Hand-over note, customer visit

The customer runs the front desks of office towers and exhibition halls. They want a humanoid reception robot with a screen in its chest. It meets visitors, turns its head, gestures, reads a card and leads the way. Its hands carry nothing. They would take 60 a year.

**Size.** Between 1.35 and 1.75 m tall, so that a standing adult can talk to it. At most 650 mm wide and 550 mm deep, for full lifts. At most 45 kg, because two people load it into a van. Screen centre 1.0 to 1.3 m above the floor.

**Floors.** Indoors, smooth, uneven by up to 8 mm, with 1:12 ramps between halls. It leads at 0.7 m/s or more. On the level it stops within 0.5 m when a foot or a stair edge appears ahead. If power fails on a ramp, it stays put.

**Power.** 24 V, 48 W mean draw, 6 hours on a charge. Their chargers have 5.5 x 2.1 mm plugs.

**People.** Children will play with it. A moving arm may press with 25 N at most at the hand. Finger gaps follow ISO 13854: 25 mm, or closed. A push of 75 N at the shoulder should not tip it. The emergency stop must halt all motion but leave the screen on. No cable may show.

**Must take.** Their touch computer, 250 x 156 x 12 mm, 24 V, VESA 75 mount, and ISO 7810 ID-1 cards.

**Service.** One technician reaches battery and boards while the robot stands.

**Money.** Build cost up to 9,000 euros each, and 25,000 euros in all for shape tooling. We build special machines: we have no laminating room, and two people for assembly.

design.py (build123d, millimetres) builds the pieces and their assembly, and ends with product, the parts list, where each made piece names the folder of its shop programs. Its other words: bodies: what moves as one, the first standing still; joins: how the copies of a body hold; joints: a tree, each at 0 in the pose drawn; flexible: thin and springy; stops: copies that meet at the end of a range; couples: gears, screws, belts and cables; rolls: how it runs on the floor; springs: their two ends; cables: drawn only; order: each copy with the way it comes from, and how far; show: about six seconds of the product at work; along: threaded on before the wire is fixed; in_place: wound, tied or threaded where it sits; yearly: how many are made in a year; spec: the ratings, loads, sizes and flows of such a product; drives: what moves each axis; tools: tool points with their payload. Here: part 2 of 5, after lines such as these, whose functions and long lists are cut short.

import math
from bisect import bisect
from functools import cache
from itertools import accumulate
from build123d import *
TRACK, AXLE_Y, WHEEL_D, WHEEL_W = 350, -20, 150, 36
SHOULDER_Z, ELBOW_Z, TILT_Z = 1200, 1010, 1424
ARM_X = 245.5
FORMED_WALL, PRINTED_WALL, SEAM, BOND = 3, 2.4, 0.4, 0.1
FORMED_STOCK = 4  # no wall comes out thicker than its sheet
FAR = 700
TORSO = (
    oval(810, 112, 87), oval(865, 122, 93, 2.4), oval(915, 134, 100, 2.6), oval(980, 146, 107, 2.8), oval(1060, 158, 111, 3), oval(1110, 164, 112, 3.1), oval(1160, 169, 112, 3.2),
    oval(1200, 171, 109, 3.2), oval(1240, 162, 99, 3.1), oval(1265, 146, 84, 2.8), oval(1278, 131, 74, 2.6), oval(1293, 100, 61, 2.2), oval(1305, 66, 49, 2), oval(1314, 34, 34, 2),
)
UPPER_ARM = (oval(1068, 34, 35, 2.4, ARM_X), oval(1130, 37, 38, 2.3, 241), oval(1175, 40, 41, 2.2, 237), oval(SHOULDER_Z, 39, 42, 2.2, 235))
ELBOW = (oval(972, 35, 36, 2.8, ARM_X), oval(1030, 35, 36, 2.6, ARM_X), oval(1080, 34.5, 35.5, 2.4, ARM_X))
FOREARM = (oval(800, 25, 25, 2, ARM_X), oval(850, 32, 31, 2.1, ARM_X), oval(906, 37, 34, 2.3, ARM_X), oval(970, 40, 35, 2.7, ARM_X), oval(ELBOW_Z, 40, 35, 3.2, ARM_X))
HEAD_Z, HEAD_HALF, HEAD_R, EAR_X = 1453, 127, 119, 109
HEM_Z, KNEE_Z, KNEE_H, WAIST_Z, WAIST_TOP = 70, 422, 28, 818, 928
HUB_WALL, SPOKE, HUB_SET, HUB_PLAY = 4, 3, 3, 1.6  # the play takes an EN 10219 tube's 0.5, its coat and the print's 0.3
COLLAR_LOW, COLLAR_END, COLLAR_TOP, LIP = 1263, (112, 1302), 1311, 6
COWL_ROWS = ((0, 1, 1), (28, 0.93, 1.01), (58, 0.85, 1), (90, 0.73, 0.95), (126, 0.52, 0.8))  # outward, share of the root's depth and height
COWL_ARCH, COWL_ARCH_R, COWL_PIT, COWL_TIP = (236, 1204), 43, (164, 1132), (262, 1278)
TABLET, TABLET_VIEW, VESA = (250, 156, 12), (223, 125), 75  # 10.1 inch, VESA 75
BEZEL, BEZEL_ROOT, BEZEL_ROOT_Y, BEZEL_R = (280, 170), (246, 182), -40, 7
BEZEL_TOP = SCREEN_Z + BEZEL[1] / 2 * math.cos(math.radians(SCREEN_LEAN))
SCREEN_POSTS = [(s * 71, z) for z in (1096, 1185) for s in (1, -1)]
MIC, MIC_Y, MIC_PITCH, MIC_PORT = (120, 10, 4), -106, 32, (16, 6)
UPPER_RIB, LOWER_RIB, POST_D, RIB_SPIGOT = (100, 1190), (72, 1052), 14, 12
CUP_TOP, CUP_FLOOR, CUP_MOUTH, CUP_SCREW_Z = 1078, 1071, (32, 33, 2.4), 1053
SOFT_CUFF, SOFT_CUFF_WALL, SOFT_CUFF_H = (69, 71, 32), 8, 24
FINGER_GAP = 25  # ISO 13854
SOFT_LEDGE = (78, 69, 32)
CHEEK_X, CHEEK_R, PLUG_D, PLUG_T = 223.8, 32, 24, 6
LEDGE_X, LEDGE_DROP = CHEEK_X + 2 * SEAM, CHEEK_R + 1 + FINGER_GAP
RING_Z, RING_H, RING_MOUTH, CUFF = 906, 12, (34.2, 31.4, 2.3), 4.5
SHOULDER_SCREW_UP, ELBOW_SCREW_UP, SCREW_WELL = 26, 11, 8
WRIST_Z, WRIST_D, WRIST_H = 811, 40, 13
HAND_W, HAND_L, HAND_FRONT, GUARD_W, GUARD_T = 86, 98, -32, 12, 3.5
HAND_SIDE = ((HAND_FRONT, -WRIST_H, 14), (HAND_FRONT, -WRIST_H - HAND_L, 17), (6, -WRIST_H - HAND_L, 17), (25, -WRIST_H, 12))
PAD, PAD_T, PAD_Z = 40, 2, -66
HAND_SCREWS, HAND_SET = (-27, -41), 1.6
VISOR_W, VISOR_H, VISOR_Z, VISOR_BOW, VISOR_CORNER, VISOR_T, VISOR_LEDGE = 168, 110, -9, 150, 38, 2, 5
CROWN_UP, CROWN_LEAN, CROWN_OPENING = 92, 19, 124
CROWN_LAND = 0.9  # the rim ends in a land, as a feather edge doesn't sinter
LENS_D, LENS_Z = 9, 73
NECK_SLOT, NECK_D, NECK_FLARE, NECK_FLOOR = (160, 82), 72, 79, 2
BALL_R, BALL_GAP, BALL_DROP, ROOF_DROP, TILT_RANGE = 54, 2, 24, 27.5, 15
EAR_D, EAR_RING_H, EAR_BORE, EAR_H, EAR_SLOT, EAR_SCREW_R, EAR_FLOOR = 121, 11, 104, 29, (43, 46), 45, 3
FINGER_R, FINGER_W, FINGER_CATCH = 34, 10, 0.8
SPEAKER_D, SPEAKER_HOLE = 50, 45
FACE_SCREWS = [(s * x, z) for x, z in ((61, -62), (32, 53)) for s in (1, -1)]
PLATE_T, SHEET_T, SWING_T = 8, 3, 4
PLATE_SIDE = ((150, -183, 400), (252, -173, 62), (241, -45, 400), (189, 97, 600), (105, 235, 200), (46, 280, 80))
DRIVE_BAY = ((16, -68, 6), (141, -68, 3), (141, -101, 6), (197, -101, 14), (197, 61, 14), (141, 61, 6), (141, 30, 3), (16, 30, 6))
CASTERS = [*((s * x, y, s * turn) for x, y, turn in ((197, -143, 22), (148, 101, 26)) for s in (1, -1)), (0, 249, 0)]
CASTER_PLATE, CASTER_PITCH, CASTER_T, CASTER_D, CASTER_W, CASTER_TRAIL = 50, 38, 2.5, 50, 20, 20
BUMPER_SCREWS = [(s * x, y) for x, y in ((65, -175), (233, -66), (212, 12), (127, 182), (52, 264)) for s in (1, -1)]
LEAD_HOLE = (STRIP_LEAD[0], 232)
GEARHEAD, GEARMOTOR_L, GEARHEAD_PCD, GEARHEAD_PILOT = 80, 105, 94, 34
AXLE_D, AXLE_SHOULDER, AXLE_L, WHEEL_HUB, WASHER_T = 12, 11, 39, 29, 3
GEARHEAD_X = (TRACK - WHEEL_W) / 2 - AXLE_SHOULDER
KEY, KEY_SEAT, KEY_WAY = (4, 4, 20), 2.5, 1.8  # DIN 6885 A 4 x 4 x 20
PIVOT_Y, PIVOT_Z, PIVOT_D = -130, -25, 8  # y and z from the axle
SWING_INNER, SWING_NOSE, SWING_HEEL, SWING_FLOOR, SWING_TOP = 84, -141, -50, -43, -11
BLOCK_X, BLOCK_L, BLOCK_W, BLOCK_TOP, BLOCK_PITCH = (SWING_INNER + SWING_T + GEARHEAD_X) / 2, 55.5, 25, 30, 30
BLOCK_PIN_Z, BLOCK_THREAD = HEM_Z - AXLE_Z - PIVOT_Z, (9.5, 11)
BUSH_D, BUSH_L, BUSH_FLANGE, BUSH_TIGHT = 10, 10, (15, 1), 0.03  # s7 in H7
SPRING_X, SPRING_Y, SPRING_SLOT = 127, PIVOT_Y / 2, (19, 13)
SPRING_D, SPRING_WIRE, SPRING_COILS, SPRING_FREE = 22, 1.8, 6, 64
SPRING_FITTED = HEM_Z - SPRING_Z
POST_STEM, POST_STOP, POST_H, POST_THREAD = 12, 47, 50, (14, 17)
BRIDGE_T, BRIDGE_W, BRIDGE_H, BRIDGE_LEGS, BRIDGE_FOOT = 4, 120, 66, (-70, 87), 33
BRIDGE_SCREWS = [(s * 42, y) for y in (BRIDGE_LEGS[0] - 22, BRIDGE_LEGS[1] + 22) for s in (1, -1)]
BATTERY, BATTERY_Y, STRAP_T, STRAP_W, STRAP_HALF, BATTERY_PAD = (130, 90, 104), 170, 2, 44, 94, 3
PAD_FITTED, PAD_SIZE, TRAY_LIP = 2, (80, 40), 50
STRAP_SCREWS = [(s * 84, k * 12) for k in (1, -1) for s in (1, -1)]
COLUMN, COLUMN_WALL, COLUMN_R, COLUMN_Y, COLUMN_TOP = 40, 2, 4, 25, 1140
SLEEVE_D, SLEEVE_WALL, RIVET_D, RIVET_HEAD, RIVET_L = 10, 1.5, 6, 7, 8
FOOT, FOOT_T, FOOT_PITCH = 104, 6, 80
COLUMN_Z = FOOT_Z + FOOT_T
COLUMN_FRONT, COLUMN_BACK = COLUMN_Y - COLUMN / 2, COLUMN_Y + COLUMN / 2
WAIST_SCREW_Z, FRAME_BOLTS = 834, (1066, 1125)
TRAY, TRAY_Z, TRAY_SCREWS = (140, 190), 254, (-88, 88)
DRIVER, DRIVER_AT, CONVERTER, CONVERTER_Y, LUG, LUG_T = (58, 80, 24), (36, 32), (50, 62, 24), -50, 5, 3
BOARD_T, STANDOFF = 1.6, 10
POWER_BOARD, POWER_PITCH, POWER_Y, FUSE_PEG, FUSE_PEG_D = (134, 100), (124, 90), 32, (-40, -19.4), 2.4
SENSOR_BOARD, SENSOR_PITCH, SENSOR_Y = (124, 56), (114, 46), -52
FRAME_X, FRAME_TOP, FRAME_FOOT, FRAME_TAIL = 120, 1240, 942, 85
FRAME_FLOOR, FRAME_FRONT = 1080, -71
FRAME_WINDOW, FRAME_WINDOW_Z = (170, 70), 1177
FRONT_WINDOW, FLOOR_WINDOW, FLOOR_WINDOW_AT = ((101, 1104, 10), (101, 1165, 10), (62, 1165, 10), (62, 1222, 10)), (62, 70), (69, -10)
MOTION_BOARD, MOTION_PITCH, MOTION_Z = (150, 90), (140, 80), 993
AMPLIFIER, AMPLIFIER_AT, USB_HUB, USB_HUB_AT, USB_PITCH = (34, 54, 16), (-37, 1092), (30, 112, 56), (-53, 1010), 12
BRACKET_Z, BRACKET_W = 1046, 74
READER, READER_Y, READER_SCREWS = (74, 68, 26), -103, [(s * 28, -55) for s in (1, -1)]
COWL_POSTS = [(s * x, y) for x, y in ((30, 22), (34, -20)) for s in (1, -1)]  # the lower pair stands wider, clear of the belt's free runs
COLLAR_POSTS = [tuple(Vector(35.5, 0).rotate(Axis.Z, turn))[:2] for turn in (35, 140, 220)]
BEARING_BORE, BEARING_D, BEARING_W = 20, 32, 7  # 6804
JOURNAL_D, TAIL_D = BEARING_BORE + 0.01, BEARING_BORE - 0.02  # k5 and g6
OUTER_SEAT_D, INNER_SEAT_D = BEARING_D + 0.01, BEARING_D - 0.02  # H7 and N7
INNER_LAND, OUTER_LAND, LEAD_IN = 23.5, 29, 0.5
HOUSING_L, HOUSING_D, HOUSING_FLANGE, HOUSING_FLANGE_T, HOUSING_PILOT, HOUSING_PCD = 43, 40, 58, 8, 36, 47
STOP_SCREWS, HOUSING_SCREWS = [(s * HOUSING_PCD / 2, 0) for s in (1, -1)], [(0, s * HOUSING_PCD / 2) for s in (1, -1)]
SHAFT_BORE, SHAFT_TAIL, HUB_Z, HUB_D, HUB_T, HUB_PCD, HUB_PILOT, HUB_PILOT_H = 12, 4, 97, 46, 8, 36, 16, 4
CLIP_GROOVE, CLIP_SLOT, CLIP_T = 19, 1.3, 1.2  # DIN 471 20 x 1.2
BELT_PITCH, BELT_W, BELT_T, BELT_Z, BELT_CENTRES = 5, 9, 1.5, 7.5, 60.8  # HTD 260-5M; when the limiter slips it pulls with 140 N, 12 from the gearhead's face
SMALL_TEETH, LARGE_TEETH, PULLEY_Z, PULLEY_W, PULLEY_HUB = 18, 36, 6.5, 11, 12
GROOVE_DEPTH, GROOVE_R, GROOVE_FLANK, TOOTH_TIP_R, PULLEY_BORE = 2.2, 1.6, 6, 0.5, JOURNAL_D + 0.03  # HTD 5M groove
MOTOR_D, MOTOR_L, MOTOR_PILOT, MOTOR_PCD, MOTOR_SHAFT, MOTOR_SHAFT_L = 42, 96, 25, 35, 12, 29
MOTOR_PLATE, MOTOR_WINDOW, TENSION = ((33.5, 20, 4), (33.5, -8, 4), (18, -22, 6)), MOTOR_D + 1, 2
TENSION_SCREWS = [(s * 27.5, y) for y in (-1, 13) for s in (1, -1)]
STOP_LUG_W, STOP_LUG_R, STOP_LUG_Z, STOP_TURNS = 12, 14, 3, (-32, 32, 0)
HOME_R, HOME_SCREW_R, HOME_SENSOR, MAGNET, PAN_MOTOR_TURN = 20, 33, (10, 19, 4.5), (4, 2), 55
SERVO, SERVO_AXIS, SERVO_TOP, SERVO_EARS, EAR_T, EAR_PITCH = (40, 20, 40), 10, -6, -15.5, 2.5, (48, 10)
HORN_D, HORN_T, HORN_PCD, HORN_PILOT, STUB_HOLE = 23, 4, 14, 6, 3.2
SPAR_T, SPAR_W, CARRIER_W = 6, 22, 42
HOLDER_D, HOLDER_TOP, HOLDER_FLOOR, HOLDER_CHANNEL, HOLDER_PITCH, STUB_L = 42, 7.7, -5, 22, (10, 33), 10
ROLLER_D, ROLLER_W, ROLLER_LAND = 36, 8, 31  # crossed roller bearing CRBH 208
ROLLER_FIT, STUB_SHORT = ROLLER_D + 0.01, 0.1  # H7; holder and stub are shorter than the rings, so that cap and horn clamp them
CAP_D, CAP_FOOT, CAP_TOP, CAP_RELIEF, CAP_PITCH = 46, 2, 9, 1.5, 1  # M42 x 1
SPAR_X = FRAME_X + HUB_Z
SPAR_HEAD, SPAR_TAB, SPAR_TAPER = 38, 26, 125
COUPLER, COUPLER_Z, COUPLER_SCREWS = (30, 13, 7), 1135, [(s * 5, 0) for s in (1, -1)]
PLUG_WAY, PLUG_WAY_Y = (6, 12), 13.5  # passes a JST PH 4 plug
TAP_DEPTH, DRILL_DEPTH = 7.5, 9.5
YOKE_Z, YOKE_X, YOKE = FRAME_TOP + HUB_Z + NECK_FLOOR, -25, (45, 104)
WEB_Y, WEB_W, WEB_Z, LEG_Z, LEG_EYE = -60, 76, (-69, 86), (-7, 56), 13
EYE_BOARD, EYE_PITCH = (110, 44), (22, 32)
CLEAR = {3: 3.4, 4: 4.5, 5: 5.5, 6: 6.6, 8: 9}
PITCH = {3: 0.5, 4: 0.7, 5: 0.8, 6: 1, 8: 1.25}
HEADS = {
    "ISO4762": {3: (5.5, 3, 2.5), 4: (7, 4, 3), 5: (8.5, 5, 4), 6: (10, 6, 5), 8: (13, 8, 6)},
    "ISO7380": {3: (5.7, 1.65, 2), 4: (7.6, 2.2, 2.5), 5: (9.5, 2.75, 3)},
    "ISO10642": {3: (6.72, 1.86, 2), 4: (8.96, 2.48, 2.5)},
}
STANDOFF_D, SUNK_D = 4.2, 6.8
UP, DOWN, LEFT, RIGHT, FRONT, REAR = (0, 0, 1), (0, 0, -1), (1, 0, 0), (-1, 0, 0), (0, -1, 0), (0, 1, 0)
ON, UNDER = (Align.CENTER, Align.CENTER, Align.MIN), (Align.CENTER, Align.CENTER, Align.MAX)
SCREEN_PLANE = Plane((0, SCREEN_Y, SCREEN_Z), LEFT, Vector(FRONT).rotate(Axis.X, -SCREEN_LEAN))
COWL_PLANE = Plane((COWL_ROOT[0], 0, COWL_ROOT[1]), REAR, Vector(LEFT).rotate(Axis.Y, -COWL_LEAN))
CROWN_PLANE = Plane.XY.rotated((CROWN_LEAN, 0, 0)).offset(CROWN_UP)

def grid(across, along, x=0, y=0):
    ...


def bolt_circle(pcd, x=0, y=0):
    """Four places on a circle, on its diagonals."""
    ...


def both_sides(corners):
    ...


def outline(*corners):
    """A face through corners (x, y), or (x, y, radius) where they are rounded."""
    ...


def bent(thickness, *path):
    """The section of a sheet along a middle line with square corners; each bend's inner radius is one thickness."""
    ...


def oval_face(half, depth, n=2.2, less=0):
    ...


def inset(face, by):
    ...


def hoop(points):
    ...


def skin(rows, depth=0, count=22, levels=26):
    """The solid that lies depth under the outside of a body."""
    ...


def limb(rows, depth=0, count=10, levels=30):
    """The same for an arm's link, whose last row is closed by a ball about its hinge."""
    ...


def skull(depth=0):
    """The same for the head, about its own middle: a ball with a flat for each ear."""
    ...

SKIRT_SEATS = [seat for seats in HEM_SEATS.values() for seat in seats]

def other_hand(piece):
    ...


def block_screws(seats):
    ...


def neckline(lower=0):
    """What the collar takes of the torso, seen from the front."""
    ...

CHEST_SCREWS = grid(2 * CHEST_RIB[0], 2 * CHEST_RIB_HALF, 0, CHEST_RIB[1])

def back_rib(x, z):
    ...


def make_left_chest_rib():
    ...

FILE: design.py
def make_right_chest_rib():
    return other_hand(make_left_chest_rib())


def make_upper_rib():
    return back_rib(*UPPER_RIB)


def make_lower_rib():
    return back_rib(*LOWER_RIB)


def make_collar():
    sunk = FORMED_WALL + SEAM
    with BuildPart() as collar:
        extrude(Plane.XZ * neckline(-SEAM), FAR, FRONT, both=True)
        add(skin(TORSO), mode=Mode.INTERSECT)
        # Lip under chest and back
        with BuildPart():
            extrude(Plane.XZ * neckline(LIP), FAR, FRONT, both=True)
            add(skin(TORSO, sunk), mode=Mode.INTERSECT)
        with BuildPart(mode=Mode.SUBTRACT):
            add(skin(TORSO, sunk + 1.6))
            split(bisect_by=Plane.XY.offset(COLLAR_TOP - 4), keep=Keep.BOTTOM)
        # Posts down to the shoulder frame; the neck hides their wells
        with Locations([(x, y, FRAME_TOP) for x, y in COLLAR_POSTS]):
            Cylinder(4.8, COLLAR_TOP - FRAME_TOP - 1, align=ON)
            Hole(CLEAR[3] / 2)
            with Locations((0, 0, HUB_WALL)):
                Cylinder(3.3, FAR, align=ON, mode=Mode.SUBTRACT)
        with Locations((0, 0, COLLAR_TOP)):
            Hole(HUB_D / 2 + 1)
    return collar.part


def cowl_arch(more=0):
    """The room in which the arm swings, seen from the front."""
    (x, z), radius = COWL_ARCH, COWL_ARCH_R + more
    with BuildSketch() as room:
        with BuildLine():
            arc = CenterArc((x, z), radius, 90, 80)
            pit = TangentArc(arc @ 1, (COWL_PIT[0] - more, COWL_PIT[1] + more), tangent=arc % 1)
            Polyline(pit @ 1, (FAR, COWL_PIT[1]), (FAR, COWL_TIP[1] + 9), (COWL_TIP[0] - more, COWL_TIP[1] + more), arc @ 0)
        make_face()
    return Plane.XZ * room.face()


def armhole(depth, count=24):
    """Points round the torso's section at the root of the cowl, in that plane."""
    body, points = skin(TORSO, depth), []
    for k in range(count):
        way = Vector(LEFT).rotate(Axis.Z, 360 * k / count - 90)
        ray = Axis(COWL_PLANE.origin, COWL_PLANE.from_local_coords(way) - COWL_PLANE.origin)
        points.append(way * max((p - ray.position).dot(ray.direction) for p, _ in body.find_intersection_points(ray)))
    return points


def make_cowl():
    root, under = armhole(0), armhole(FORMED_WALL + SEAM)

    def section(points, out, less=0, deep=1, high=1):
        shrunk = [p - p.normalized() * less for p in (Vector(p.X * deep, p.Y * high) for p in points)]
        return hoop([COWL_PLANE.from_local_coords(p) + Vector(out + SEAM, 0, 0) for p in shrunk])

    wall = Plane((FRAME_X, 0, SHOULDER_Z), REAR, LEFT)
    with BuildPart() as cowl:
        add(Solid.make_loft([section(root, out, 0, deep, high) for out, deep, high in COWL_ROWS]))
        extrude(cowl_arch(), FAR, FRONT, both=True, mode=Mode.SUBTRACT)
        with BuildPart(mode=Mode.SUBTRACT):
            add(Solid.make_loft([section(root, max(out, PRINTED_WALL), PRINTED_WALL, deep, high) for out, deep, high in COWL_ROWS]))
            extrude(cowl_arch(PRINTED_WALL), FAR, FRONT, both=True, mode=Mode.SUBTRACT)
        # Lip under chest and back
        extrude(Face(section(under, 0, SEAM), [section(under, 0, SEAM + PRINTED_WALL)]), LIP, RIGHT)
        # Posts to the shoulder frame
        with BuildPart():
            with Locations(wall), Locations(COWL_POSTS):
                Cylinder(5, FAR, align=ON)
            split(bisect_by=COWL_PLANE.offset(1.5), keep=Keep.BOTTOM)
        with Locations(wall.offset(HUB_WALL)):
            Hole(HUB_D / 2 + 2, FAR)
            with Locations(COWL_POSTS):
                Cylinder(3.3, FAR, align=ON, mode=Mode.SUBTRACT)
                Hole(CLEAR[3] / 2, HUB_WALL)
    return cowl.part


def make_screen_housing():
    width, height, depth = TABLET
    root = Plane((0, BEZEL_ROOT_Y, BEZEL_TOP - BEZEL_ROOT[1] / 2), LEFT, FRONT)
    floor = SCREEN_PLANE.offset(-depth)
    with BuildPart() as housing:
        for plane, size in ((SCREEN_PLANE, BEZEL), (root, BEZEL_ROOT)):
            with BuildSketch(plane):
                RectangleRounded(*size, BEZEL_R)
        loft()
        fillet(housing.faces().sort_by(Axis(SCREEN_PLANE.origin, SCREEN_PLANE.z_dir))[-1].edges(), 2.5)
        with BuildPart(mode=Mode.SUBTRACT):
            for plane, (w, h) in ((SCREEN_PLANE, BEZEL), (root, BEZEL_ROOT)):
                with BuildSketch(plane):
                    RectangleRounded(w - 2 * PRINTED_WALL, h - 2 * PRINTED_WALL / plane.y_dir.Z, BEZEL_R - PRINTED_WALL)
            loft()
            split(bisect_by=SCREEN_PLANE.offset(-PRINTED_WALL), keep=Keep.BOTTOM)
            # Tray of the tablet
            with BuildSketch(SCREEN_PLANE):
                Rectangle(width + 6, FAR)
            extrude(amount=-depth - SHEET_T, mode=Mode.SUBTRACT)
        add(skin(TORSO, FORMED_WALL - FORMED_STOCK - BOND), mode=Mode.SUBTRACT)
        # Posts to the frame front
        with BuildPart():
            with Locations(FRONT_PLANE), Locations(SCREEN_POSTS):
                Cylinder(6, FAR, align=ON)
                Hole(2.5, 10)
            split(bisect_by=floor, keep=Keep.BOTTOM)
        with BuildSketch(floor):
            RectangleRounded(width + 2 * SEAM, height + 2 * SEAM, 4)
        extrude(amount=depth, mode=Mode.SUBTRACT)
        with BuildSketch(floor):
            RectangleRounded(104, 52, 8)
            with GridLocations(194, 1, 2, 1):
                RectangleRounded(36, 120, 8)
            with Locations(grid(VESA, VESA)):
                Circle(CLEAR[4] / 2)
        extrude(amount=-SHEET_T, mode=Mode.SUBTRACT)
        with BuildSketch(Plane((0, MIC_Y, BEZEL_TOP))), GridLocations(MIC_PITCH, 1, 4, 1):
            SlotOverall(*MIC_PORT)
        extrude(amount=SHEET_T, both=True, mode=Mode.SUBTRACT)
    return housing.part


# ======== Arm shells, drawn for the left arm. Turned half round, its front halves are the right arm's rear halves.


def arm_half(whole, way):
    with BuildPart() as half:
        add(whole)
        split(bisect_by=Plane(Vector(way) * BOND, z_dir=way))
    return half.part


@cache
def upper_arm():
    foot, screw = CUP_TOP + SEAM / 2, Plane((SPAR_X + SPAR_T / 2, 0, SHOULDER_Z + SHOULDER_SCREW_UP), LEFT, FRONT)
    with BuildPart() as arm:
        add(limb(UPPER_ARM))
        split(bisect_by=Plane.XY.offset(foot))
        with BuildPart(mode=Mode.SUBTRACT):
            add(limb(UPPER_ARM, PRINTED_WALL))
            split(bisect_by=Plane.XY.offset(foot + PRINTED_WALL))
            with Locations(screw.offset(SPAR_TAB / 2), screw.reverse().offset(SPAR_TAB / 2)):
                Cylinder(SCREW_WELL / 2 + 2, FAR, align=ON, mode=Mode.SUBTRACT)
        # Cuff that the elbow housing holds together
        extrude(Pos(ARM_X, 0, foot) * oval_face(*CUP_MOUTH, less=SEAM / 2), CUFF, DOWN)
        extrude(Pos(ARM_X, 0, foot) * oval_face(*CUP_MOUTH, less=1.8), CUFF, UP, both=True, mode=Mode.SUBTRACT)
        with Locations(screw.offset(SPAR_TAB / 2 + HUB_WALL), screw.reverse().offset(SPAR_TAB / 2 + HUB_WALL)):
            Cylinder(SCREW_WELL / 2, FAR, align=ON, mode=Mode.SUBTRACT)
            Hole(CLEAR[3] / 2, HUB_WALL)
        with Locations(Plane((SPAR_X, 0, SHOULDER_Z), z_dir=RIGHT)):
            Cylinder(INNER_LAND / 2 + 0.5, FAR, align=ON, mode=Mode.SUBTRACT)
    return arm.part


def make_upper_arm_shell_a():
    return arm_half(upper_arm(), FRONT)


def make_upper_arm_shell_b():
    return arm_half(upper_arm(), REAR)


def cheek_relief(more=0):
    """What the cheek of the elbow housing sweeps on the inner side of the forearm, and a finger's room beyond it."""
    return Plane((LEDGE_X + more, 0, ELBOW_Z), REAR, LEFT) * outline(*both_sides(((60, -LEDGE_DROP - more), (60, 60))))


@cache
def forearm():
    foot, screw = RING_Z + RING_H / 2, Plane((ARM_X, 0, ELBOW_Z + ELBOW_SCREW_UP), LEFT, FRONT)
    with BuildPart() as arm:
        add(limb(FOREARM))
        split(bisect_by=Plane.XY.offset(foot))
        extrude(cheek_relief(), FAR, RIGHT, mode=Mode.SUBTRACT)
        with BuildPart(mode=Mode.SUBTRACT):
            add(limb(FOREARM, PRINTED_WALL))
            split(bisect_by=Plane.XY.offset(foot + PRINTED_WALL))
            extrude(cheek_relief(PRINTED_WALL), FAR, RIGHT, mode=Mode.SUBTRACT)
            with Locations(screw.offset(CARRIER_W / 2), screw.reverse().offset(CARRIER_W / 2)):
                Cylinder(SCREW_WELL / 2 + 2, FAR, align=ON, mode=Mode.SUBTRACT)
        # Cuff that the forearm ring holds together
        extrude(Pos(ARM_X, 0, foot) * oval_face(*RING_MOUTH, less=SEAM / 2), CUFF, DOWN)
        extrude(Pos(ARM_X, 0, foot) * oval_face(*RING_MOUTH, less=2), CUFF, UP, both=True, mode=Mode.SUBTRACT)
        with Locations(screw.offset(CARRIER_W / 2 + HUB_WALL), screw.reverse().offset(CARRIER_W / 2 + HUB_WALL)):
            Cylinder(SCREW_WELL / 2, FAR, align=ON, mode=Mode.SUBTRACT)
            Hole(CLEAR[3] / 2, HUB_WALL)
        with Locations(Plane((CHEEK_X, 0, ELBOW_Z), z_dir=LEFT)):
            Hole(CHEEK_R - 2, 4)
    return arm.part


def make_forearm_shell_a():
    return arm_half(forearm(), FRONT)


def make_forearm_shell_b():
    return arm_half(forearm(), REAR)


def make_elbow_housing():
    side = Plane((CHEEK_X, 0, ELBOW_Z), REAR, LEFT)
    with BuildPart() as cup:
        with Locations((ARM_X, 0, CUP_FLOOR)):
            Box(FAR, FAR, CUP_TOP - CUP_FLOOR, align=ON)
        with BuildSketch(side):
            Circle(CHEEK_R)
            Rectangle(2 * CHEEK_R, CUP_TOP - ELBOW_Z, align=(Align.CENTER, Align.MIN))
        extrude(amount=-40)
        add(skin(ELBOW, 0, 10, 6), mode=Mode.INTERSECT)
        with BuildSketch(Plane((ARM_X, 0, CUP_SCREW_Z))):
            add(oval_face(*CUP_MOUTH, less=1))
            split(bisect_by=Plane.YZ.offset(SPAR_X - ARM_X))
            split(bisect_by=Plane.YZ.offset(CHEEK_X - ARM_X), keep=Keep.BOTTOM)
        extrude(amount=FAR, mode=Mode.SUBTRACT)
        extrude(Pos(ARM_X, 0, CUP_TOP) * oval_face(*CUP_MOUTH), CUFF, DOWN, mode=Mode.SUBTRACT)
        # Way for the plug of the forearm's lead
        with Locations((CHEEK_X, 0, CUP_FLOOR)), GridLocations(1, 2 * PLUG_WAY_Y, 1, 2):
            Box(PLUG_WAY[0], PLUG_WAY[1], CUFF, align=(Align.MIN, Align.CENTER, Align.MIN), mode=Mode.SUBTRACT)
        # Bed of the spar, with a way for the cable on either side
        with BuildSketch(side):
            add(outline(*both_sides(((19, -17, 16), (19, CUP_TOP - ELBOW_Z - 8)))))
        extrude(amount=SPAR_X + 1.5 - CHEEK_X, mode=Mode.SUBTRACT)
        with BuildSketch(side):
            Circle(SPAR_TAB / 2 + SEAM)
            Rectangle(SPAR_TAB + 2 * SEAM, CUP_TOP - ELBOW_Z, align=(Align.CENTER, Align.MIN))
        extrude(amount=SPAR_X - CHEEK_X, mode=Mode.SUBTRACT)
        with Locations(side):
            Hole(PLUG_D / 2, 20)
            Hole(CAP_D / 2 + 1, 1)
        with Locations(Plane((SPAR_X - SHEET_T, 0, CUP_SCREW_Z), z_dir=RIGHT)):
            Cylinder(3.3, 10, align=ON, mode=Mode.SUBTRACT)
            Hole(CLEAR[3] / 2, SHEET_T)
    return cup.part


def make_elbow_cuff():
    """The band over the forearm is soft: the hard faces above and below it stay 26 apart however the elbow bends."""
    with BuildPart() as cuff:
        with BuildSketch():
            RectangleRounded(*SOFT_CUFF)
            offset(amount=-SOFT_CUFF_WALL, mode=Mode.SUBTRACT)
            split(bisect_by=Plane.YZ.offset(CHEEK_X - ARM_X))
        extrude(amount=SOFT_CUFF_H)
    return cuff.part


def make_elbow_pad():
    """The forearm's ledge under the cheek is soft foam. The shell below it stays 26 from the cheek however the elbow bends."""
    with BuildPart() as pad:
        with BuildSketch():
            RectangleRounded(*SOFT_LEDGE)
            split(bisect_by=Plane.YZ.offset(LEDGE_X - ARM_X), keep=Keep.BOTTOM)
        extrude(amount=FINGER_GAP)
    return pad.part


def make_elbow_plug():
    with BuildPart() as plug:
        with Locations(Plane((SPAR_X, 0, ELBOW_Z), z_dir=RIGHT)):
            Cylinder(PLUG_D / 2 - SEAM / 2, 10, align=ON)
        chamfer(plug.edges().group_by(Axis.X)[-1], LEAD_IN)
        with Locations(Plane((SPAR_X - PLUG_T, 0, ELBOW_Z), z_dir=RIGHT)):
            CounterSinkHole(CLEAR[3] / 2, HEADS["ISO10642"][3][0] / 2, PLUG_T, 90)
        add(skin(ELBOW, 0, 10, 6), mode=Mode.INTERSECT)
    return plug.part


def make_forearm_ring():
    with BuildPart() as ferrule:
        with Locations((ARM_X, 0, RING_Z)):
            Box(FAR, FAR, RING_H)
            Box(SPAR_T + SEAM, SPAR_W + SEAM, RING_H, mode=Mode.SUBTRACT)
        add(limb(FOREARM), mode=Mode.INTERSECT)
        for way in (1, -1):
            extrude(Pos(ARM_X, 0, RING_Z + way * PRINTED_WALL / 2) * oval_face(*RING_MOUTH), RING_H, (0, 0, way), mode=Mode.SUBTRACT)
    return ferrule.part


def make_wrist_sleeve():
    top = RING_Z - RING_H / 2
    with BuildPart() as sleeve:
        with Locations((ARM_X, 0, WRIST_Z)):
            Box(FAR, FAR, top - WRIST_Z, align=ON)
        add(limb(FOREARM), mode=Mode.INTERSECT)
        with BuildPart(mode=Mode.SUBTRACT):
            with Locations((ARM_X, 0, WRIST_Z + PRINTED_WALL)):
                Box(FAR, FAR, top - WRIST_Z - 2 * PRINTED_WALL, align=ON)
            add(limb(FOREARM, PRINTED_WALL), mode=Mode.INTERSECT)
        extrude(Pos(ARM_X, 0, top) * oval_face(*RING_MOUTH, less=SEAM / 2), CUFF, UP)
        extrude(Pos(ARM_X, 0, top) * oval_face(*RING_MOUTH, less=2), CUFF, UP, both=True, mode=Mode.SUBTRACT)
        with Locations((ARM_X, 0, WRIST_Z)):
            Box(SPAR_T + SEAM, SPAR_W + SEAM, 10, mode=Mode.SUBTRACT)
    return sleeve.part


def make_hand():
    side, rebate = outline(*HAND_SIDE), GUARD_T - 1
    with BuildPart() as hand:
        extrude(Plane.YZ * inset(side, rebate), HAND_W / 2 + 1, LEFT, both=True)
        fillet(hand.edges().group_by(Axis.X)[0] + hand.edges().group_by(Axis.X)[-1], 2)
        extrude(Plane.YZ * side, HAND_W / 2 - GUARD_W, LEFT, both=True)
        with Locations((0, -2)):
            Cylinder(WRIST_D / 2, WRIST_H + 8, align=UNDER)
        with BuildPart(mode=Mode.SUBTRACT):
            extrude(Plane.YZ * inset(side, rebate + 2), HAND_W / 2 - 1.5, LEFT, both=True)
            extrude(Plane.YZ * inset(side, PAD_T + 1.4), HAND_W / 2 - GUARD_W - 2, LEFT, both=True)
            # Socket of the spar
            Box(SPAR_T + 7, FAR, 10 - HAND_SCREWS[-1], align=UNDER, mode=Mode.SUBTRACT)
        with Locations((0, -SEAM / 2)):
            Box(SPAR_T + SEAM, SPAR_W + SEAM, 8 - HAND_SCREWS[-1], align=UNDER, mode=Mode.SUBTRACT)
        # Slots, so that the hand can be set tight against the wrist sleeve
        for width, depth in ((CLEAR[3], -HUB_WALL), (6.6, FAR)):
            with BuildSketch(*(Plane((0, SPAR_W / 2 + HUB_WALL, z), UP, REAR) for z in HAND_SCREWS)):
                SlotCenterToCenter(HAND_SET, width)
            extrude(amount=depth, mode=Mode.SUBTRACT)
        with Locations(Plane((0, HAND_FRONT, PAD_Z), LEFT, FRONT)):
            Box(PAD + SEAM, PAD + SEAM, 2 * PAD_T, mode=Mode.SUBTRACT)
            Hole(12, 6)
            with Locations((PAD / 2 + 6, PAD / 2)):
                Hole(1.5, 1.5)
    return hand.part


def make_hand_guard():
    side = outline(*HAND_SIDE)
    with BuildPart() as guard:
        extrude(Plane.YZ * inset(side, -1), GUARD_W / 2, LEFT, both=True)
        fillet(guard.edges().group_by(Axis.X)[0] + guard.edges().group_by(Axis.X)[-1], 2.4)
        extrude(Plane.YZ * inset(side, GUARD_T - 1 - BOND), GUARD_W, LEFT, both=True, mode=Mode.SUBTRACT)
    return guard.part


def make_hand_pad():
    with BuildPart() as pad:
        with BuildSketch():
            RectangleRounded(PAD, PAD, 1.5)
        extrude(amount=PAD_T)
    return pad.part


# ======== Head shells, about the middle of the head


def visor_outline(more=0):
    with BuildSketch() as visor:
        Rectangle(VISOR_W + 2 * more, FAR)
        for way in (1, -1):
            with Locations((0, way * (VISOR_BOW - VISOR_H / 2))):
                Circle(VISOR_BOW + more, mode=Mode.INTERSECT)
        fillet(visor.vertices(), VISOR_CORNER + more)
    return Pos(0, VISOR_Z) * visor.face()


def make_visor():
    with BuildPart() as visor:
        extrude(Plane.XZ * visor_outline(), FAR, FRONT)
        add(skull(), mode=Mode.INTERSECT)
        add(skull(VISOR_T), mode=Mode.SUBTRACT)
    return visor.part


def head_half(way):
    """Face or back of the head: open at ears and crown, with a ledge for the crown, bosses for the ear screws, and half of the pocket that keeps fingers from the tilt joint."""
    seam, axis, roof = Plane(Vector(way) * BOND, z_dir=way), (0, 0, TILT_Z - HEAD_Z), Plane.XY.offset(TILT_Z - HEAD_Z - ROOF_DROP)
    ears = [Plane((s * EAR_X, 0, 0), z_dir=(s, 0, 0)) for s in (1, -1)]
    with BuildPart() as half:
        add(skull())
        split(bisect_by=CROWN_PLANE, keep=Keep.BOTTOM)
        split(bisect_by=seam)
        add(skull(PRINTED_WALL).split(CROWN_PLANE.offset(-PRINTED_WALL), Keep.BOTTOM), mode=Mode.SUBTRACT)
        with Locations(CROWN_PLANE):
            Hole(CROWN_OPENING / 2, 4)
        with Locations(ears):
            Hole(EAR_SCREW_R - 7, 4)
        with Locations([Pos(0, y, z) * ear.location for ear in ears for y, z in bolt_circle(2 * EAR_SCREW_R) if y * way[1] > 0]):
            Cylinder(3.5, 9, align=UNDER)
            Hole(1.15, 9)
        # Pocket of the neck
        with BuildPart():
            with BuildSketch(roof.offset(PRINTED_WALL)):
                SlotOverall(*(size + 2 * PRINTED_WALL for size in NECK_SLOT), rotation=90)
            extrude(amount=-FAR)
            with BuildPart():
                with Locations(axis):
                    Sphere(BALL_R + BALL_GAP + PRINTED_WALL)
                split(bisect_by=roof.offset(PRINTED_WALL), keep=Keep.BOTTOM)
            add(skull(1), mode=Mode.INTERSECT)
            split(bisect_by=seam)
        with BuildSketch(roof):
            SlotOverall(*NECK_SLOT, rotation=90)
        extrude(amount=-FAR, mode=Mode.SUBTRACT)
        with Locations(axis):
            Sphere(BALL_R + BALL_GAP, mode=Mode.SUBTRACT)
    return half.part


def make_face_shell():
    with BuildPart() as face:
        add(head_half(FRONT))
        # Rebate of the visor, and posts to the head bracket
        with BuildPart():
            extrude(Plane.XZ * visor_outline(3), FAR, FRONT)
            add(skull(VISOR_T + PRINTED_WALL), mode=Mode.SUBTRACT)
            with Locations(Plane.XZ.offset(-WEB_Y)), Locations(FACE_SCREWS):
                Cylinder(4.5, FAR, align=ON)
                Hole(2, 8)
            add(skull(1), mode=Mode.INTERSECT)
        with BuildPart(mode=Mode.SUBTRACT):
            extrude(Plane.XZ * visor_outline(SEAM), FAR, FRONT)
            add(skull(VISOR_T + BOND), mode=Mode.SUBTRACT)
        with BuildPart(mode=Mode.SUBTRACT):
            extrude(Plane.XZ * visor_outline(-VISOR_LEDGE), FAR, FRONT)
            add(skull(VISOR_T + PRINTED_WALL + 1), mode=Mode.SUBTRACT)
        with Locations(Plane((0, 0, LENS_Z), z_dir=FRONT)):
            Cylinder(LENS_D / 2 + 0.5, FAR, align=ON, mode=Mode.SUBTRACT)
    return face.part


def make_head_back():
    return head_half(REAR)


def make_crown():
    with BuildPart() as crown:
        add(skull())
        split(bisect_by=CROWN_PLANE.offset(BOND + CROWN_LAND))
        extrude(crown.faces().filter_by(CROWN_PLANE), CROWN_LAND)
        add(skull(PRINTED_WALL).split(CROWN_PLANE.offset(PRINTED_WALL)), mode=Mode.SUBTRACT)
        with Locations(CROWN_PLANE):
            Hole(CROWN_OPENING / 2, 3)
        with Locations(Plane((0, 0, LENS_Z), z_dir=FRONT)):
            Cylinder(LENS_D / 2 + 0.5, FAR, align=ON, mode=Mode.SUBTRACT)
    return crown.part


def make_ear_ring():
    """It ties face and back together and is the speaker's baffle."""
    with BuildPart() as ear:
        Cone(EAR_D / 2, EAR_D / 2 - 4, EAR_RING_H, align=ON)
        fillet(ear.edges().sort_by(Axis.Z)[-1], 1.5)
        with Locations((0, 0, EAR_FLOOR)):
            Cylinder(EAR_BORE / 2, EAR_RING_H, align=ON, mode=Mode.SUBTRACT)
        with PolarLocations(FINGER_R - 2, 4):
            Box(4, FINGER_W + 2 * SEAM, EAR_FLOOR, align=ON, mode=Mode.SUBTRACT)
        Hole(SPEAKER_HOLE / 2)
        with Locations(bolt_circle(2 * EAR_SCREW_R)):
            Hole(CLEAR[3] / 2)
    return ear.part


def make_ear_cap():
    rim, bore, spigot, face = EAR_D / 2 - 5.5, EAR_BORE / 2 - SEAM, EAR_RING_H - 3, FINGER_R - SEAM / 2
    with BuildPart() as cap:
        with BuildSketch(Plane.XZ):
            with BuildLine():
                dome = TangentArc((0, EAR_H), (EAR_SLOT[1], EAR_RING_H + 9), tangent=(1, 0))
                TangentArc(dome @ 1, (rim, EAR_RING_H), tangent=dome % 1)
                under = TangentArc((0, EAR_H - PRINTED_WALL), (EAR_SLOT[1] + 1, EAR_RING_H + 6), tangent=(1, 0))
                Polyline((rim, EAR_RING_H), (bore, EAR_RING_H), (bore, spigot), (bore - 1.2, spigot), (bore - 1.2, EAR_RING_H + 3), under @ 1)
                Line(dome @ 0, under @ 0)
            make_face()
        revolve(axis=Axis.Z)
        # Four snap fingers, whose 45 degree ramps let go at a pull of about 30 N
        with BuildSketch(*(Plane.XZ.rotated((0, 0, 90 * k)) for k in range(4))):
            root, back = EAR_H - 5.5, face - PRINTED_WALL
            add(outline((back, root), (back, -4), (face - SEAM, -4), (FINGER_R + FINGER_CATCH, -FINGER_CATCH), (face, FINGER_R - face), (face, root)))
        extrude(amount=FINGER_W / 2, both=True)
        # Sound slot
        with BuildSketch():
            Circle(EAR_SLOT[1])
            Circle(EAR_SLOT[0], mode=Mode.SUBTRACT)
            with PolarLocations(EAR_SLOT[0], 4, 45):
                Rectangle(12, 4, mode=Mode.SUBTRACT)
        extrude(amount=EAR_H, mode=Mode.SUBTRACT)
    return cap.part


def make_neck():
    foot, r, flare, floor = COLLAR_TOP + 1, NECK_D / 2, NECK_FLARE / 2, YOKE_Z - NECK_FLOOR
    inner, pilot = r - PRINTED_WALL, HUB_PILOT / 2 + 0.2
    with BuildPart() as neck:
        with BuildSketch(Plane.XZ):
            add(outline((0, floor), (inner, floor), (inner, foot), (flare, foot), (flare, foot + 1), (r, foot + 7, 12), (r, TILT_Z), (0, TILT_Z)))
        revolve(axis=Axis.Z)
        # The ball, cut off just above where the pocket's roof runs
        with Locations((0, 0, TILT_Z)):
            Sphere(BALL_R)
            Sphere(BALL_R - PRINTED_WALL, mode=Mode.SUBTRACT)
        with BuildSketch(Plane.YZ), Locations((0, TILT_Z - BALL_DROP / math.cos(math.radians(TILT_RANGE)))):
            add(outline((0, 0), *both_sides(((FAR, FAR * math.tan(math.radians(TILT_RANGE))),))))
        extrude(amount=FAR, both=True, mode=Mode.SUBTRACT)
        with Locations((0, 0, YOKE_Z)):
            Cylinder(inner, FAR, align=ON, mode=Mode.SUBTRACT)
            Hole(pilot)
            with Locations(bolt_circle(HUB_PCD)):
                Hole(CLEAR[4] / 2)
        # Ways for the servo's lower screws
        with Locations(Plane((0, 0, TILT_Z), UP, LEFT)), Locations(EAR_SCREWS[1::2]):
            Cylinder(3.3, FAR, align=ON, mode=Mode.SUBTRACT)
    return neck.part


# ======== Chassis


def turned(*profile):
    """A round piece from its half section (diameter, z)."""
    with BuildPart() as piece:
        with BuildSketch(Plane.XZ):
            Polygon(*((d / 2, z) for d, z in profile), align=None)
        revolve(axis=Axis.Z)
    return piece.part


def tube(outside, bore, length):
    with BuildPart() as piece:
        Cylinder(outside / 2, length, align=ON)
        Hole(bore / 2)
    return piece.part


CASTER_SCREWS = [tuple(Vector(x, y) + Vector(place).rotate(Axis.Z, turn))[:2] for x, y, turn in CASTERS for place in grid(CASTER_PITCH, CASTER_PITCH)]
PIVOT_SCREWS = both_sides([(BLOCK_X + s * BLOCK_PITCH / 2, AXLE_Y + PIVOT_Y) for s in (1, -1)])

BATTERY_SCREWS = [(x, y + BATTERY_Y) for x, y in STRAP_SCREWS]
SPRINGS, BLOCK_SCREWS = both_sides([(SPRING_X, AXLE_Y + SPRING_Y)]), block_screws(SKIRT_SEATS)
FOOT_BOLTS = grid(FOOT_PITCH, FOOT_PITCH, 0, COLUMN_Y)


def make_base_plate():
    with BuildPart() as plate:
        with BuildSketch():
            add(outline(*both_sides(PLATE_SIDE)))
            for s in (1, -1):
                add(outline(*((s * x, y, r) for x, y, r in DRIVE_BAY)), mode=Mode.SUBTRACT)
        extrude(amount=PLATE_T)
        tapped_holes = ((BUMPER_SCREWS + BLOCK_SCREWS, 4), (CASTER_SCREWS + BATTERY_SCREWS, 5), (BRIDGE_SCREWS, 6))
        for places, d in (*tapped_holes, (PIVOT_SCREWS, CLEAR[5]), (SPRINGS, CLEAR[6]), ([LEAD_HOLE], SHAFT_BORE)):
            with Locations(places):
                Hole(d / 2)
    return plate.part


def make_left_swing_arm():
    """About the axle: a cheek for the gearhead, and a channel that runs forward under the base plate, seats the spring and forks round the pivot block."""
    t, half, root = SWING_T, GEARHEAD / 2 + 3, SWING_FLOOR + 2 * SWING_T
    outer, inner, floor = GEARHEAD_X + t / 2, SWING_INNER + t / 2, SWING_FLOOR + t / 2
    with BuildPart() as arm:
        with BuildSketch(Plane.YZ.offset(GEARHEAD_X)):
            lower = ((SWING_NOSE, root), (SWING_HEEL, root), (SWING_HEEL, root + 5, 3), (-half, root + 5, 3), (-half, -half, 6), (half, -half, 6))
            add(outline(*lower, (half, half, 6), (-half, half, 10), (SPRING_Y - 7, SWING_TOP, 10), (SWING_NOSE, SWING_TOP)))
        extrude(amount=t)
        with BuildSketch(Plane.XZ.offset(-SWING_HEEL)):
            add(bent(t, (outer, root + 1), (outer, floor), (inner, floor), (inner, SWING_TOP)))
        extrude(amount=SWING_HEEL - SWING_NOSE)
        with BuildSketch(Plane.YZ):
            Circle(GEARHEAD_PILOT / 2 + 0.15)
            with Locations(bolt_circle(GEARHEAD_PCD)):
                Circle(CLEAR[5] / 2)
            with Locations((PIVOT_Y, PIVOT_Z)):
                Circle(PIVOT_D / 2)
        extrude(amount=FAR, mode=Mode.SUBTRACT)
        with BuildSketch(), Locations((SPRING_X, SPRING_Y)):
            SlotOverall(*SPRING_SLOT, rotation=90)
        extrude(amount=-FAR, mode=Mode.SUBTRACT)
    return arm.part


def make_right_swing_arm():
    return other_hand(make_left_swing_arm())


def make_pivot_block():
    with BuildPart() as block:
        Box(BLOCK_L, BLOCK_W, BLOCK_TOP, align=ON)
        with Locations([Plane((s * BLOCK_L / 2, 0, BLOCK_PIN_Z), z_dir=(s, 0, 0)) for s in (1, -1)]):
            CounterSinkHole(BUSH_D / 2, BUSH_D / 2 + LEAD_IN, counter_sink_angle=90)
        with Locations(Plane.XY.reverse()), GridLocations(BLOCK_PITCH, 1, 2, 1):
            add(tapped(5, *BLOCK_THREAD), mode=Mode.SUBTRACT)
    return block.part


@cache
def tapped(d, thread=TAP_DEPTH, drilled=DRILL_DEPTH):
    """The room of a blind tapped hole, down from z = 0."""
    core = d - PITCH[d]
    return turned((0, 0), (d, 0), (d, -thread), (core, -thread), (core, -drilled), (0, -drilled - 0.3 * core))


PIN_D, PIN_L = PIVOT_D - 0.06, GEARHEAD_X + SWING_T - SWING_INNER + 0.5
PIVOT_PIN = ((0, PIN_L + 4), (7, PIN_L + 4), (PIN_D, PIN_L + 3.5), (PIN_D, 0), (12, 0), (12, -2.5), (11, -3), (0, -3))
PIN_GROOVE = (6, 0.75)  # DIN 6799 6
SPRING_POST = ((POST_STEM - 1, 0), (POST_STEM, -LEAD_IN), (POST_STEM, -POST_STOP), (SPRING_D, -POST_STOP), (SPRING_D, LEAD_IN - POST_H), (SPRING_D - 1, -POST_H))


def make_pivot_pin():
    with BuildPart() as pin:
        add(turned(*PIVOT_PIN))
        with Locations((0, 0, PIN_L)):
            add(tube(PIVOT_D + 1, *PIN_GROOVE), mode=Mode.SUBTRACT)
    return pin.part


def make_spring_post():
    """It hangs under the base plate and guides the spring; its flange is the droop stop."""
    with BuildPart() as post:
        add(turned((0, 0), *SPRING_POST, (0, -POST_H)))
        add(tapped(6, *POST_THREAD), mode=Mode.SUBTRACT)
    return post.part


def make_spring():  # the room of its coils
    return tube(SPRING_D, SPRING_D - 2 * SPRING_WIRE, SPRING_FITTED)


def make_bridge():
    t, (front, rear) = BRIDGE_T, BRIDGE_LEGS
    with BuildPart() as bridge:
        with BuildSketch(Plane.YZ):
            add(bent(t, (front - BRIDGE_FOOT, t / 2), (front + t / 2, t / 2), (front + t / 2, BRIDGE_H - t / 2), (rear - t / 2, BRIDGE_H - t / 2), (rear - t / 2, t / 2), (rear + BRIDGE_FOOT, t / 2)))
        extrude(amount=BRIDGE_W / 2, both=True)
        for places, d in ((BRIDGE_SCREWS, CLEAR[6]), (FOOT_BOLTS, CLEAR[8])):
            with Locations(places):
                Hole(d / 2)
    return bridge.part


def make_battery_tray():
    t, half = STRAP_T, BATTERY[1] / 2 + PAD_FITTED + STRAP_T / 2
    with BuildPart() as tray:
        with BuildSketch(Plane.YZ):
            add(bent(t, (-half, TRAY_LIP), (-half, t / 2), (half, t / 2), (half, TRAY_LIP)))
        extrude(amount=STRAP_HALF, both=True)
        with Locations(STRAP_SCREWS):
            Hole(CLEAR[5] / 2)
    return tray.part


def make_battery_strap():
    t, half, top = STRAP_T, BATTERY[0] / 2 + PAD_FITTED + STRAP_T / 2, BATTERY[2] + 2 * PAD_FITTED + STRAP_T / 2
    with BuildPart() as strap:
        with BuildSketch(Plane.XZ):
            add(bent(t, *both_sides(((STRAP_HALF, t / 2), (half, t / 2), (half, top)))))
        extrude(amount=STRAP_W / 2, both=True)
        with Locations(STRAP_SCREWS):
            Hole(CLEAR[5] / 2)
    return strap.part


def make_battery_pad():
    with BuildPart() as pad:
        with BuildSketch():
            RectangleRounded(*PAD_SIZE, 3)
        extrude(amount=BATTERY_PAD)
    return pad.part


def make_column_foot():
    with BuildPart() as foot:
        with BuildSketch():
            RectangleRounded(FOOT, FOOT, 10)
        extrude(amount=FOOT_T)
        Hole(10)
        with Locations(grid(FOOT_PITCH, FOOT_PITCH)):
            Hole(CLEAR[8] / 2)
    return foot.part


RIVET_NUTS = [Plane((0, s * COLUMN / 2, z - COLUMN_Z), LEFT, (0, s, 0)) for s, z in (*((s, TRAY_Z + y) for s in (-1, 1) for y in TRAY_SCREWS), (1, KNEE_Z), (1, WAIST_SCREW_Z))]


def make_column():
    with BuildPart() as column:
        with BuildSketch():
            RectangleRounded(COLUMN, COLUMN, COLUMN_R)
            offset(amount=-COLUMN_WALL, mode=Mode.SUBTRACT)
        extrude(amount=COLUMN_TOP - COLUMN_Z)
        with Locations(RIVET_NUTS):
            CounterSinkHole(RIVET_D / 2, RIVET_HEAD / 2, COLUMN_WALL, 90)
        with Locations([Plane((0, 0, z - COLUMN_Z), z_dir=REAR) for z in FRAME_BOLTS]):
            Hole(SLEEVE_D / 2)
    return column.part


def make_column_sleeve():
    """It keeps a frame bolt from crushing the column."""
    return tube(SLEEVE_D, SLEEVE_D - 2 * SLEEVE_WALL, COLUMN)


def lugs(size, x=0, y=0, across=False):
    """The two screw places of a bought module."""
    reach = size[1] / 2 + LUG
    return [(x + s * reach * across, y + s * reach * (not across)) for s in (1, -1)]


DRIVER_SCREWS, CONVERTER_SCREWS = both_sides(lugs(DRIVER, *DRIVER_AT)), lugs(CONVERTER, 0, CONVERTER_Y, True)
AMPLIFIER_SCREWS, USB_HUB_SCREWS = lugs(AMPLIFIER, *AMPLIFIER_AT), lugs(USB_HUB, *USB_HUB_AT)


def tray(screws, standoffs):
    with BuildPart() as plate:
        with BuildSketch():
            RectangleRounded(*TRAY, 10)
        extrude(amount=SHEET_T)
        for places, d in (([(0, y) for y in TRAY_SCREWS], CLEAR[4]), (screws, 3), (standoffs, STANDOFF_D)):
            for place in places:
                with Locations(place):
                    Hole(d / 2)
    return plate.part


def make_driver_tray():
    return tray(DRIVER_SCREWS, grid(*SENSOR_PITCH, 0, SENSOR_Y))


def make_power_tray():
    return tray(CONVERTER_SCREWS, grid(*POWER_PITCH, 0, POWER_Y))


def board(size, pitch):
    with BuildPart() as bare:
        with BuildSketch():
            RectangleRounded(*size, 3)
        extrude(amount=BOARD_T)
        with Locations(grid(*pitch)):
            Hole(1.6)
    return bare.part


def make_power_board():
    with BuildPart() as bare:
        add(board(POWER_BOARD, POWER_PITCH))
        with Locations(FUSE_PEG):
            Hole(FUSE_PEG_D / 2)
    return bare.part


def make_sensor_board():
    return board(SENSOR_BOARD, SENSOR_PITCH)


def make_motion_board():
    return board(MOTION_BOARD, MOTION_PITCH)


def make_eye_board():
    return board(EYE_BOARD, EYE_PITCH)


# ======== Shoulder frame and frame front, welded to a closed box, and its three belt drives

WEB_PLANE, TAIL_PLANE = Plane((0, COLUMN_BACK + SHEET_T, 0), RIGHT, REAR), Plane.XZ.offset(-COLUMN_BACK)
SHOULDER_PLANES = [Plane((s * FRAME_X, 0, SHOULDER_Z), (0, s, 0), (s, 0, 0)) for s in (1, -1)]
NECK_PLANE, FRONT_PLANE = Plane.XY.offset(FRAME_TOP), Plane.XZ.offset(-FRAME_FRONT)
SHAFT_PLANES = [*SHOULDER_PLANES, NECK_PLANE]
DRIVE_PLANES = [*SHOULDER_PLANES, NECK_PLANE.rotated((0, 0, PAN_MOTOR_TURN))]
HOUSING_PLANES = [Plane(plane.location * Rot(0, 0, turn)) for plane, turn in zip(SHAFT_PLANES, STOP_TURNS)]
MOTOR_PLANES = [Plane(plane.location * Pos(0, -BELT_CENTRES)) for plane in DRIVE_PLANES]


def drive_seat(k):
    """The openings of a belt drive in its wall. The motor comes out through its window, with plate and pulley on."""
    with BuildPart() as room:
        with BuildSketch(HOUSING_PLANES[k]):
            Circle(HOUSING_PILOT / 2 + 0.15)
            for places, d in ((STOP_SCREWS, 5), (HOUSING_SCREWS, 4)):
                with Locations(places):
                    Circle(CLEAR[d] / 2)
        with BuildSketch(DRIVE_PLANES[k]), Locations((0, -HOME_SCREW_R)):
            Circle(1.5)
        with BuildSketch(MOTOR_PLANES[k]):
            SlotCenterToCenter(TENSION, MOTOR_WINDOW, rotation=90)
            with Locations(TENSION_SCREWS):
                Circle(2)
        extrude(amount=-SHEET_T)
    return room.part


def make_shoulder_frame():
    t = SHEET_T
    with BuildPart() as frame:
        with BuildSketch(Plane.XY.offset(FRAME_FLOOR)):
            add(bent(t, *both_sides(((FRAME_X - t / 2, FRAME_FRONT), (FRAME_X - t / 2, COLUMN_BACK + t / 2)))))
        extrude(amount=FRAME_TOP - FRAME_FLOOR)
        fillet(frame.edges().filter_by(Axis.X).group_by(Axis.Y)[0], 2 * t)
        with BuildSketch(WEB_PLANE):
            add(outline(*both_sides(((FRAME_TAIL + 12, FRAME_FLOOR + 1), (FRAME_TAIL + 12, FRAME_FLOOR), (FRAME_TAIL, FRAME_FLOOR, 10), (FRAME_TAIL, FRAME_FOOT, 8)))))
        extrude(amount=-t)
        add([drive_seat(0), drive_seat(1)], mode=Mode.SUBTRACT)
        with Locations(SHOULDER_PLANES), Locations(COWL_POSTS):
            Hole(1.5, t)
        with Locations(TAIL_PLANE), Locations(USB_HUB_SCREWS):
            Hole(1.5, t)
        with BuildSketch(WEB_PLANE):
            with Locations((0, FRAME_WINDOW_Z)):
                RectangleRounded(*FRAME_WINDOW, 12)
            holes = (([(0, z) for z in FRAME_BOLTS], CLEAR[6]), (SCREEN_POSTS[:2], 14), (both_sides((UPPER_RIB, LOWER_RIB)) + AMPLIFIER_SCREWS, 3), (grid(*MOTION_PITCH, 0, MOTION_Z), STANDOFF_D))
            for places, d in holes:
                with Locations(places):
                    Circle(d / 2)
        extrude(amount=-t, mode=Mode.SUBTRACT)
    return frame.part


def make_frame_front():
    """Top, front and floor of the box. The top carries the neck, and the front the chest and the screen."""
    t = SHEET_T
    top, front, floor = FRAME_TOP - t / 2, FRAME_FRONT + t / 2, FRAME_FLOOR + t / 2
    with BuildPart() as channel:
        with BuildSketch(Plane.YZ):
            add(bent(t, (COLUMN_BACK, top), (front, top), (front, floor), (COLUMN_BACK, floor)))
        extrude(amount=FRAME_X - t, both=True)
        fillet(channel.edges().filter_by(Axis.Z).group_by(Axis.Y)[-1], t + 1)
        add(drive_seat(2), mode=Mode.SUBTRACT)
        with Locations(NECK_PLANE), Locations(COLLAR_POSTS):
            Hole(1.5, t)
        with BuildSketch(FRONT_PLANE):
            add(outline(*both_sides(FRONT_WINDOW)))
            with Locations(SCREEN_POSTS):
                Circle(CLEAR[4] / 2)
            with Locations(CHEST_SCREWS):
                Circle(1.5)
        with BuildSketch(Plane.XY.offset(FRAME_FLOOR + t)):
            with Locations((0, COLUMN_BACK)):
                RectangleRounded(COLUMN + HUB_PLAY, 2 * (COLUMN + HUB_PLAY), COLUMN_R - 1)
            with Locations(both_sides([FLOOR_WINDOW_AT])):
                RectangleRounded(*FLOOR_WINDOW, 12)
        extrude(amount=-t, mode=Mode.SUBTRACT)
    return channel.part


def make_reader_bracket():
    t = SHEET_T
    with BuildPart() as bracket:
        with BuildSketch(Plane.YZ):
            add(bent(t, (COLUMN_FRONT - t / 2, FRAME_FLOOR - SEAM), (COLUMN_FRONT - t / 2, BRACKET_Z + t / 2), (FRAME_FRONT, BRACKET_Z + t / 2)))
        extrude(amount=BRACKET_W / 2, both=True)
        fillet(bracket.edges().filter_by(Axis.Z).group_by(Axis.Y)[0], 6)
        with Locations(Plane((0, COLUMN_FRONT, FRAME_BOLTS[0]), z_dir=REAR)):
            Hole(CLEAR[6] / 2, t)
        with Locations([(x, y, BRACKET_Z) for x, y in READER_SCREWS]):
            Hole(CLEAR[3] / 2, t)
    return bracket.part


def make_motor_plate():
    """It lies outside the wall, which brings the gearhead close under the belt. Its slots set the belt's tension."""
    with BuildPart() as plate:
        with BuildSketch():
            add(outline(*both_sides(MOTOR_PLATE)))
            Circle(MOTOR_PILOT / 2 + 0.15, mode=Mode.SUBTRACT)
            with Locations(TENSION_SCREWS):
                SlotCenterToCenter(TENSION, CLEAR[4], rotation=90, mode=Mode.SUBTRACT)
        extrude(amount=-SHEET_T)
        with Locations(bolt_circle(MOTOR_PCD)):
            CounterSinkHole(CLEAR[4] / 2, HEADS["ISO10642"][4][0] / 2, counter_sink_angle=90)
    return plate.part


HOUSING_OUTSIDE = (
    (HOUSING_PILOT - 1, 0), (HOUSING_PILOT, -LEAD_IN), (HOUSING_PILOT, -SHEET_T), (HOUSING_FLANGE, -SHEET_T),
    (HOUSING_FLANGE, -SHEET_T - HOUSING_FLANGE_T), (HOUSING_D, -SHEET_T - HOUSING_FLANGE_T), (HOUSING_D, LEAD_IN - HOUSING_L), (HOUSING_D - 1, -HOUSING_L),
)
OUTER_SEAT, INNER_SEAT = (((BEARING_D + 1, 0), (d, -LEAD_IN), (d, -BEARING_W), (OUTER_LAND, -BEARING_W)) for d in (OUTER_SEAT_D, INNER_SEAT_D))
SHAFT_END, SHAFT_STEP = -HOUSING_L - SHAFT_TAIL, PULLEY_Z + PULLEY_W + PULLEY_HUB
SPACER_BORE, MAGNET_HOLE = BEARING_BORE + 0.1, MAGNET[0] + 0.1
LARGE_HUB = (34, PULLEY_Z + PULLEY_W, SHAFT_STEP)  # diameter, from, to
PULLEY_KEY, WHEEL_KEY = Pos(BEARING_BORE / 2 - KEY_SEAT, 0, (PULLEY_Z + SHAFT_STEP) / 2), Pos(AXLE_D / 2 - KEY_SEAT, 0, (AXLE_L + AXLE_SHOULDER) / 2)
MOTOR_KEY = Pos(MOTOR_SHAFT / 2 - KEY_SEAT, 0, MOTOR_SHAFT_L - 2 - KEY[2] / 2)
SHAFT_OUTSIDE = (
    (BEARING_BORE - 1, SHAFT_END), (TAIL_D, SHAFT_END + LEAD_IN), (TAIL_D, -BEARING_W - 1), (JOURNAL_D, -BEARING_W),
    (JOURNAL_D, SHAFT_STEP), (INNER_LAND, SHAFT_STEP), (INNER_LAND, HUB_Z - HUB_T), (HUB_D, HUB_Z - HUB_T),
    (HUB_D, HUB_Z - LEAD_IN), (HUB_D - 1, HUB_Z), (HUB_PILOT - 0.05, HUB_Z), (HUB_PILOT - 0.05, HUB_Z + HUB_PILOT_H - LEAD_IN), (HUB_PILOT - 1, HUB_Z + HUB_PILOT_H),
)


def make_bearing_housing():
    with BuildPart() as housing:
        add(turned(*HOUSING_OUTSIDE, *((d, -HOUSING_L - z) for d, z in INNER_SEAT), *OUTER_SEAT[::-1]))
        for places, d in ((STOP_SCREWS, 5), (HOUSING_SCREWS, 4)):
            with Locations(places):
                Hole(d / 2)
    return housing.part


def make_hollow_shaft():
    top = HUB_Z + HUB_PILOT_H
    with BuildPart() as shaft:
        add(turned(*SHAFT_OUTSIDE, (SHAFT_BORE + 1, top), (SHAFT_BORE, top - LEAD_IN), (SHAFT_BORE, SHAFT_END + LEAD_IN), (SHAFT_BORE + 1, SHAFT_END)))
        with Locations((0, 0, -HOUSING_L - CLIP_SLOT)):
            add(tube(BEARING_BORE + 1, CLIP_GROOVE, CLIP_SLOT), mode=Mode.SUBTRACT)
        add(PULLEY_KEY * make_key(), mode=Mode.SUBTRACT)
        with Locations(bolt_circle(HUB_PCD)):
            Hole(2)
    return shaft.part


def pulley_radius(teeth):
    return teeth * BELT_PITCH / (2 * math.pi) - 0.57


def toothed(teeth):
    """HTD 5M grooves: a round bottom, open flanks and rounded tips."""
    radius, flank = pulley_radius(teeth), math.radians(GROOVE_FLANK)
    apex = radius - GROOVE_DEPTH + GROOVE_R - GROOVE_R / math.sin(flank)
    half = (radius + 1 - apex) * math.tan(flank)
    with BuildSketch() as rim:
        Circle(radius)
        with PolarLocations(0, teeth):
            add(outline((radius + 1, half), (apex, 0, GROOVE_R), (radius + 1, -half)), mode=Mode.SUBTRACT)
        fillet([v for v in rim.vertices() if math.isclose(math.hypot(v.X, v.Y), radius, abs_tol=0.001)], TOOTH_TIP_R)
    return rim.face()


def make_joint_pulley():
    """Its lug meets the heads of the two stop screws just beyond both ends of the range, before the cables are wrung."""
    hub_d, low, high = LARGE_HUB
    with BuildPart() as pulley:
        with Locations((0, STOP_LUG_R + hub_d / 2, STOP_LUG_Z)):
            Box(STOP_LUG_W, hub_d, PULLEY_W, align=ON)
        with Locations((0, 0, PULLEY_Z)):
            Cylinder(hub_d, PULLEY_W, align=ON)
        extrude(toothed(LARGE_TEETH), low, UP, mode=Mode.INTERSECT)
        with Locations((0, 0, low)):
            Cylinder(hub_d / 2, PULLEY_HUB, align=ON)
        with Locations((0, 0, high)):
            CounterSinkHole(PULLEY_BORE / 2, PULLEY_BORE / 2 + LEAD_IN, counter_sink_angle=90)
        Box(BEARING_BORE / 2 + KEY_WAY, KEY[0], FAR, align=(Align.MIN, Align.CENTER, Align.CENTER), mode=Mode.SUBTRACT)
        with Locations(Plane((hub_d / 2, 0, (low + high) / 2), z_dir=LEFT)):
            Hole(2, hub_d / 2)
        with Locations((0, -HOME_R, PULLEY_Z)):
            Hole(MAGNET_HOLE / 2, MAGNET[1])
    return pulley.part


def make_shaft_spacer():
    return tube(INNER_LAND, SPACER_BORE, PULLEY_Z)


# ======== Arm and neck skeleton

SERVO_MIDDLE = SERVO_AXIS - SERVO[0] / 2
SERVO_WINDOW, HORN_WAY = (SERVO[0] + 1, SERVO[1] + 1, 2.5), HORN_D + 0.5
EAR_SCREWS, HOLDER_SCREWS = grid(*EAR_PITCH, SERVO_MIDDLE), grid(*HOLDER_PITCH)
STUB = ((BEARING_BORE - 1, STUB_SHORT), (JOURNAL_D, STUB_SHORT + LEAD_IN), (JOURNAL_D, ROLLER_W), (INNER_LAND, ROLLER_W), (INNER_LAND, STUB_L))
ROLLER_SEAT = ((ROLLER_D + 1, HOLDER_TOP), (ROLLER_FIT, HOLDER_TOP - LEAD_IN), (ROLLER_FIT, 0), (ROLLER_LAND, 0), (OUTER_LAND, -1))
CAP_RELIEF_D = HOLDER_D + 0.2
UPPER_ARM_L = SHOULDER_Z - ELBOW_Z
SPAR_THREADS = [(CUP_SCREW_Z - SHOULDER_Z, 0), (-UPPER_ARM_L, 0), *((COUPLER_Z - SHOULDER_Z + x, y) for x, y in COUPLER_SCREWS)]
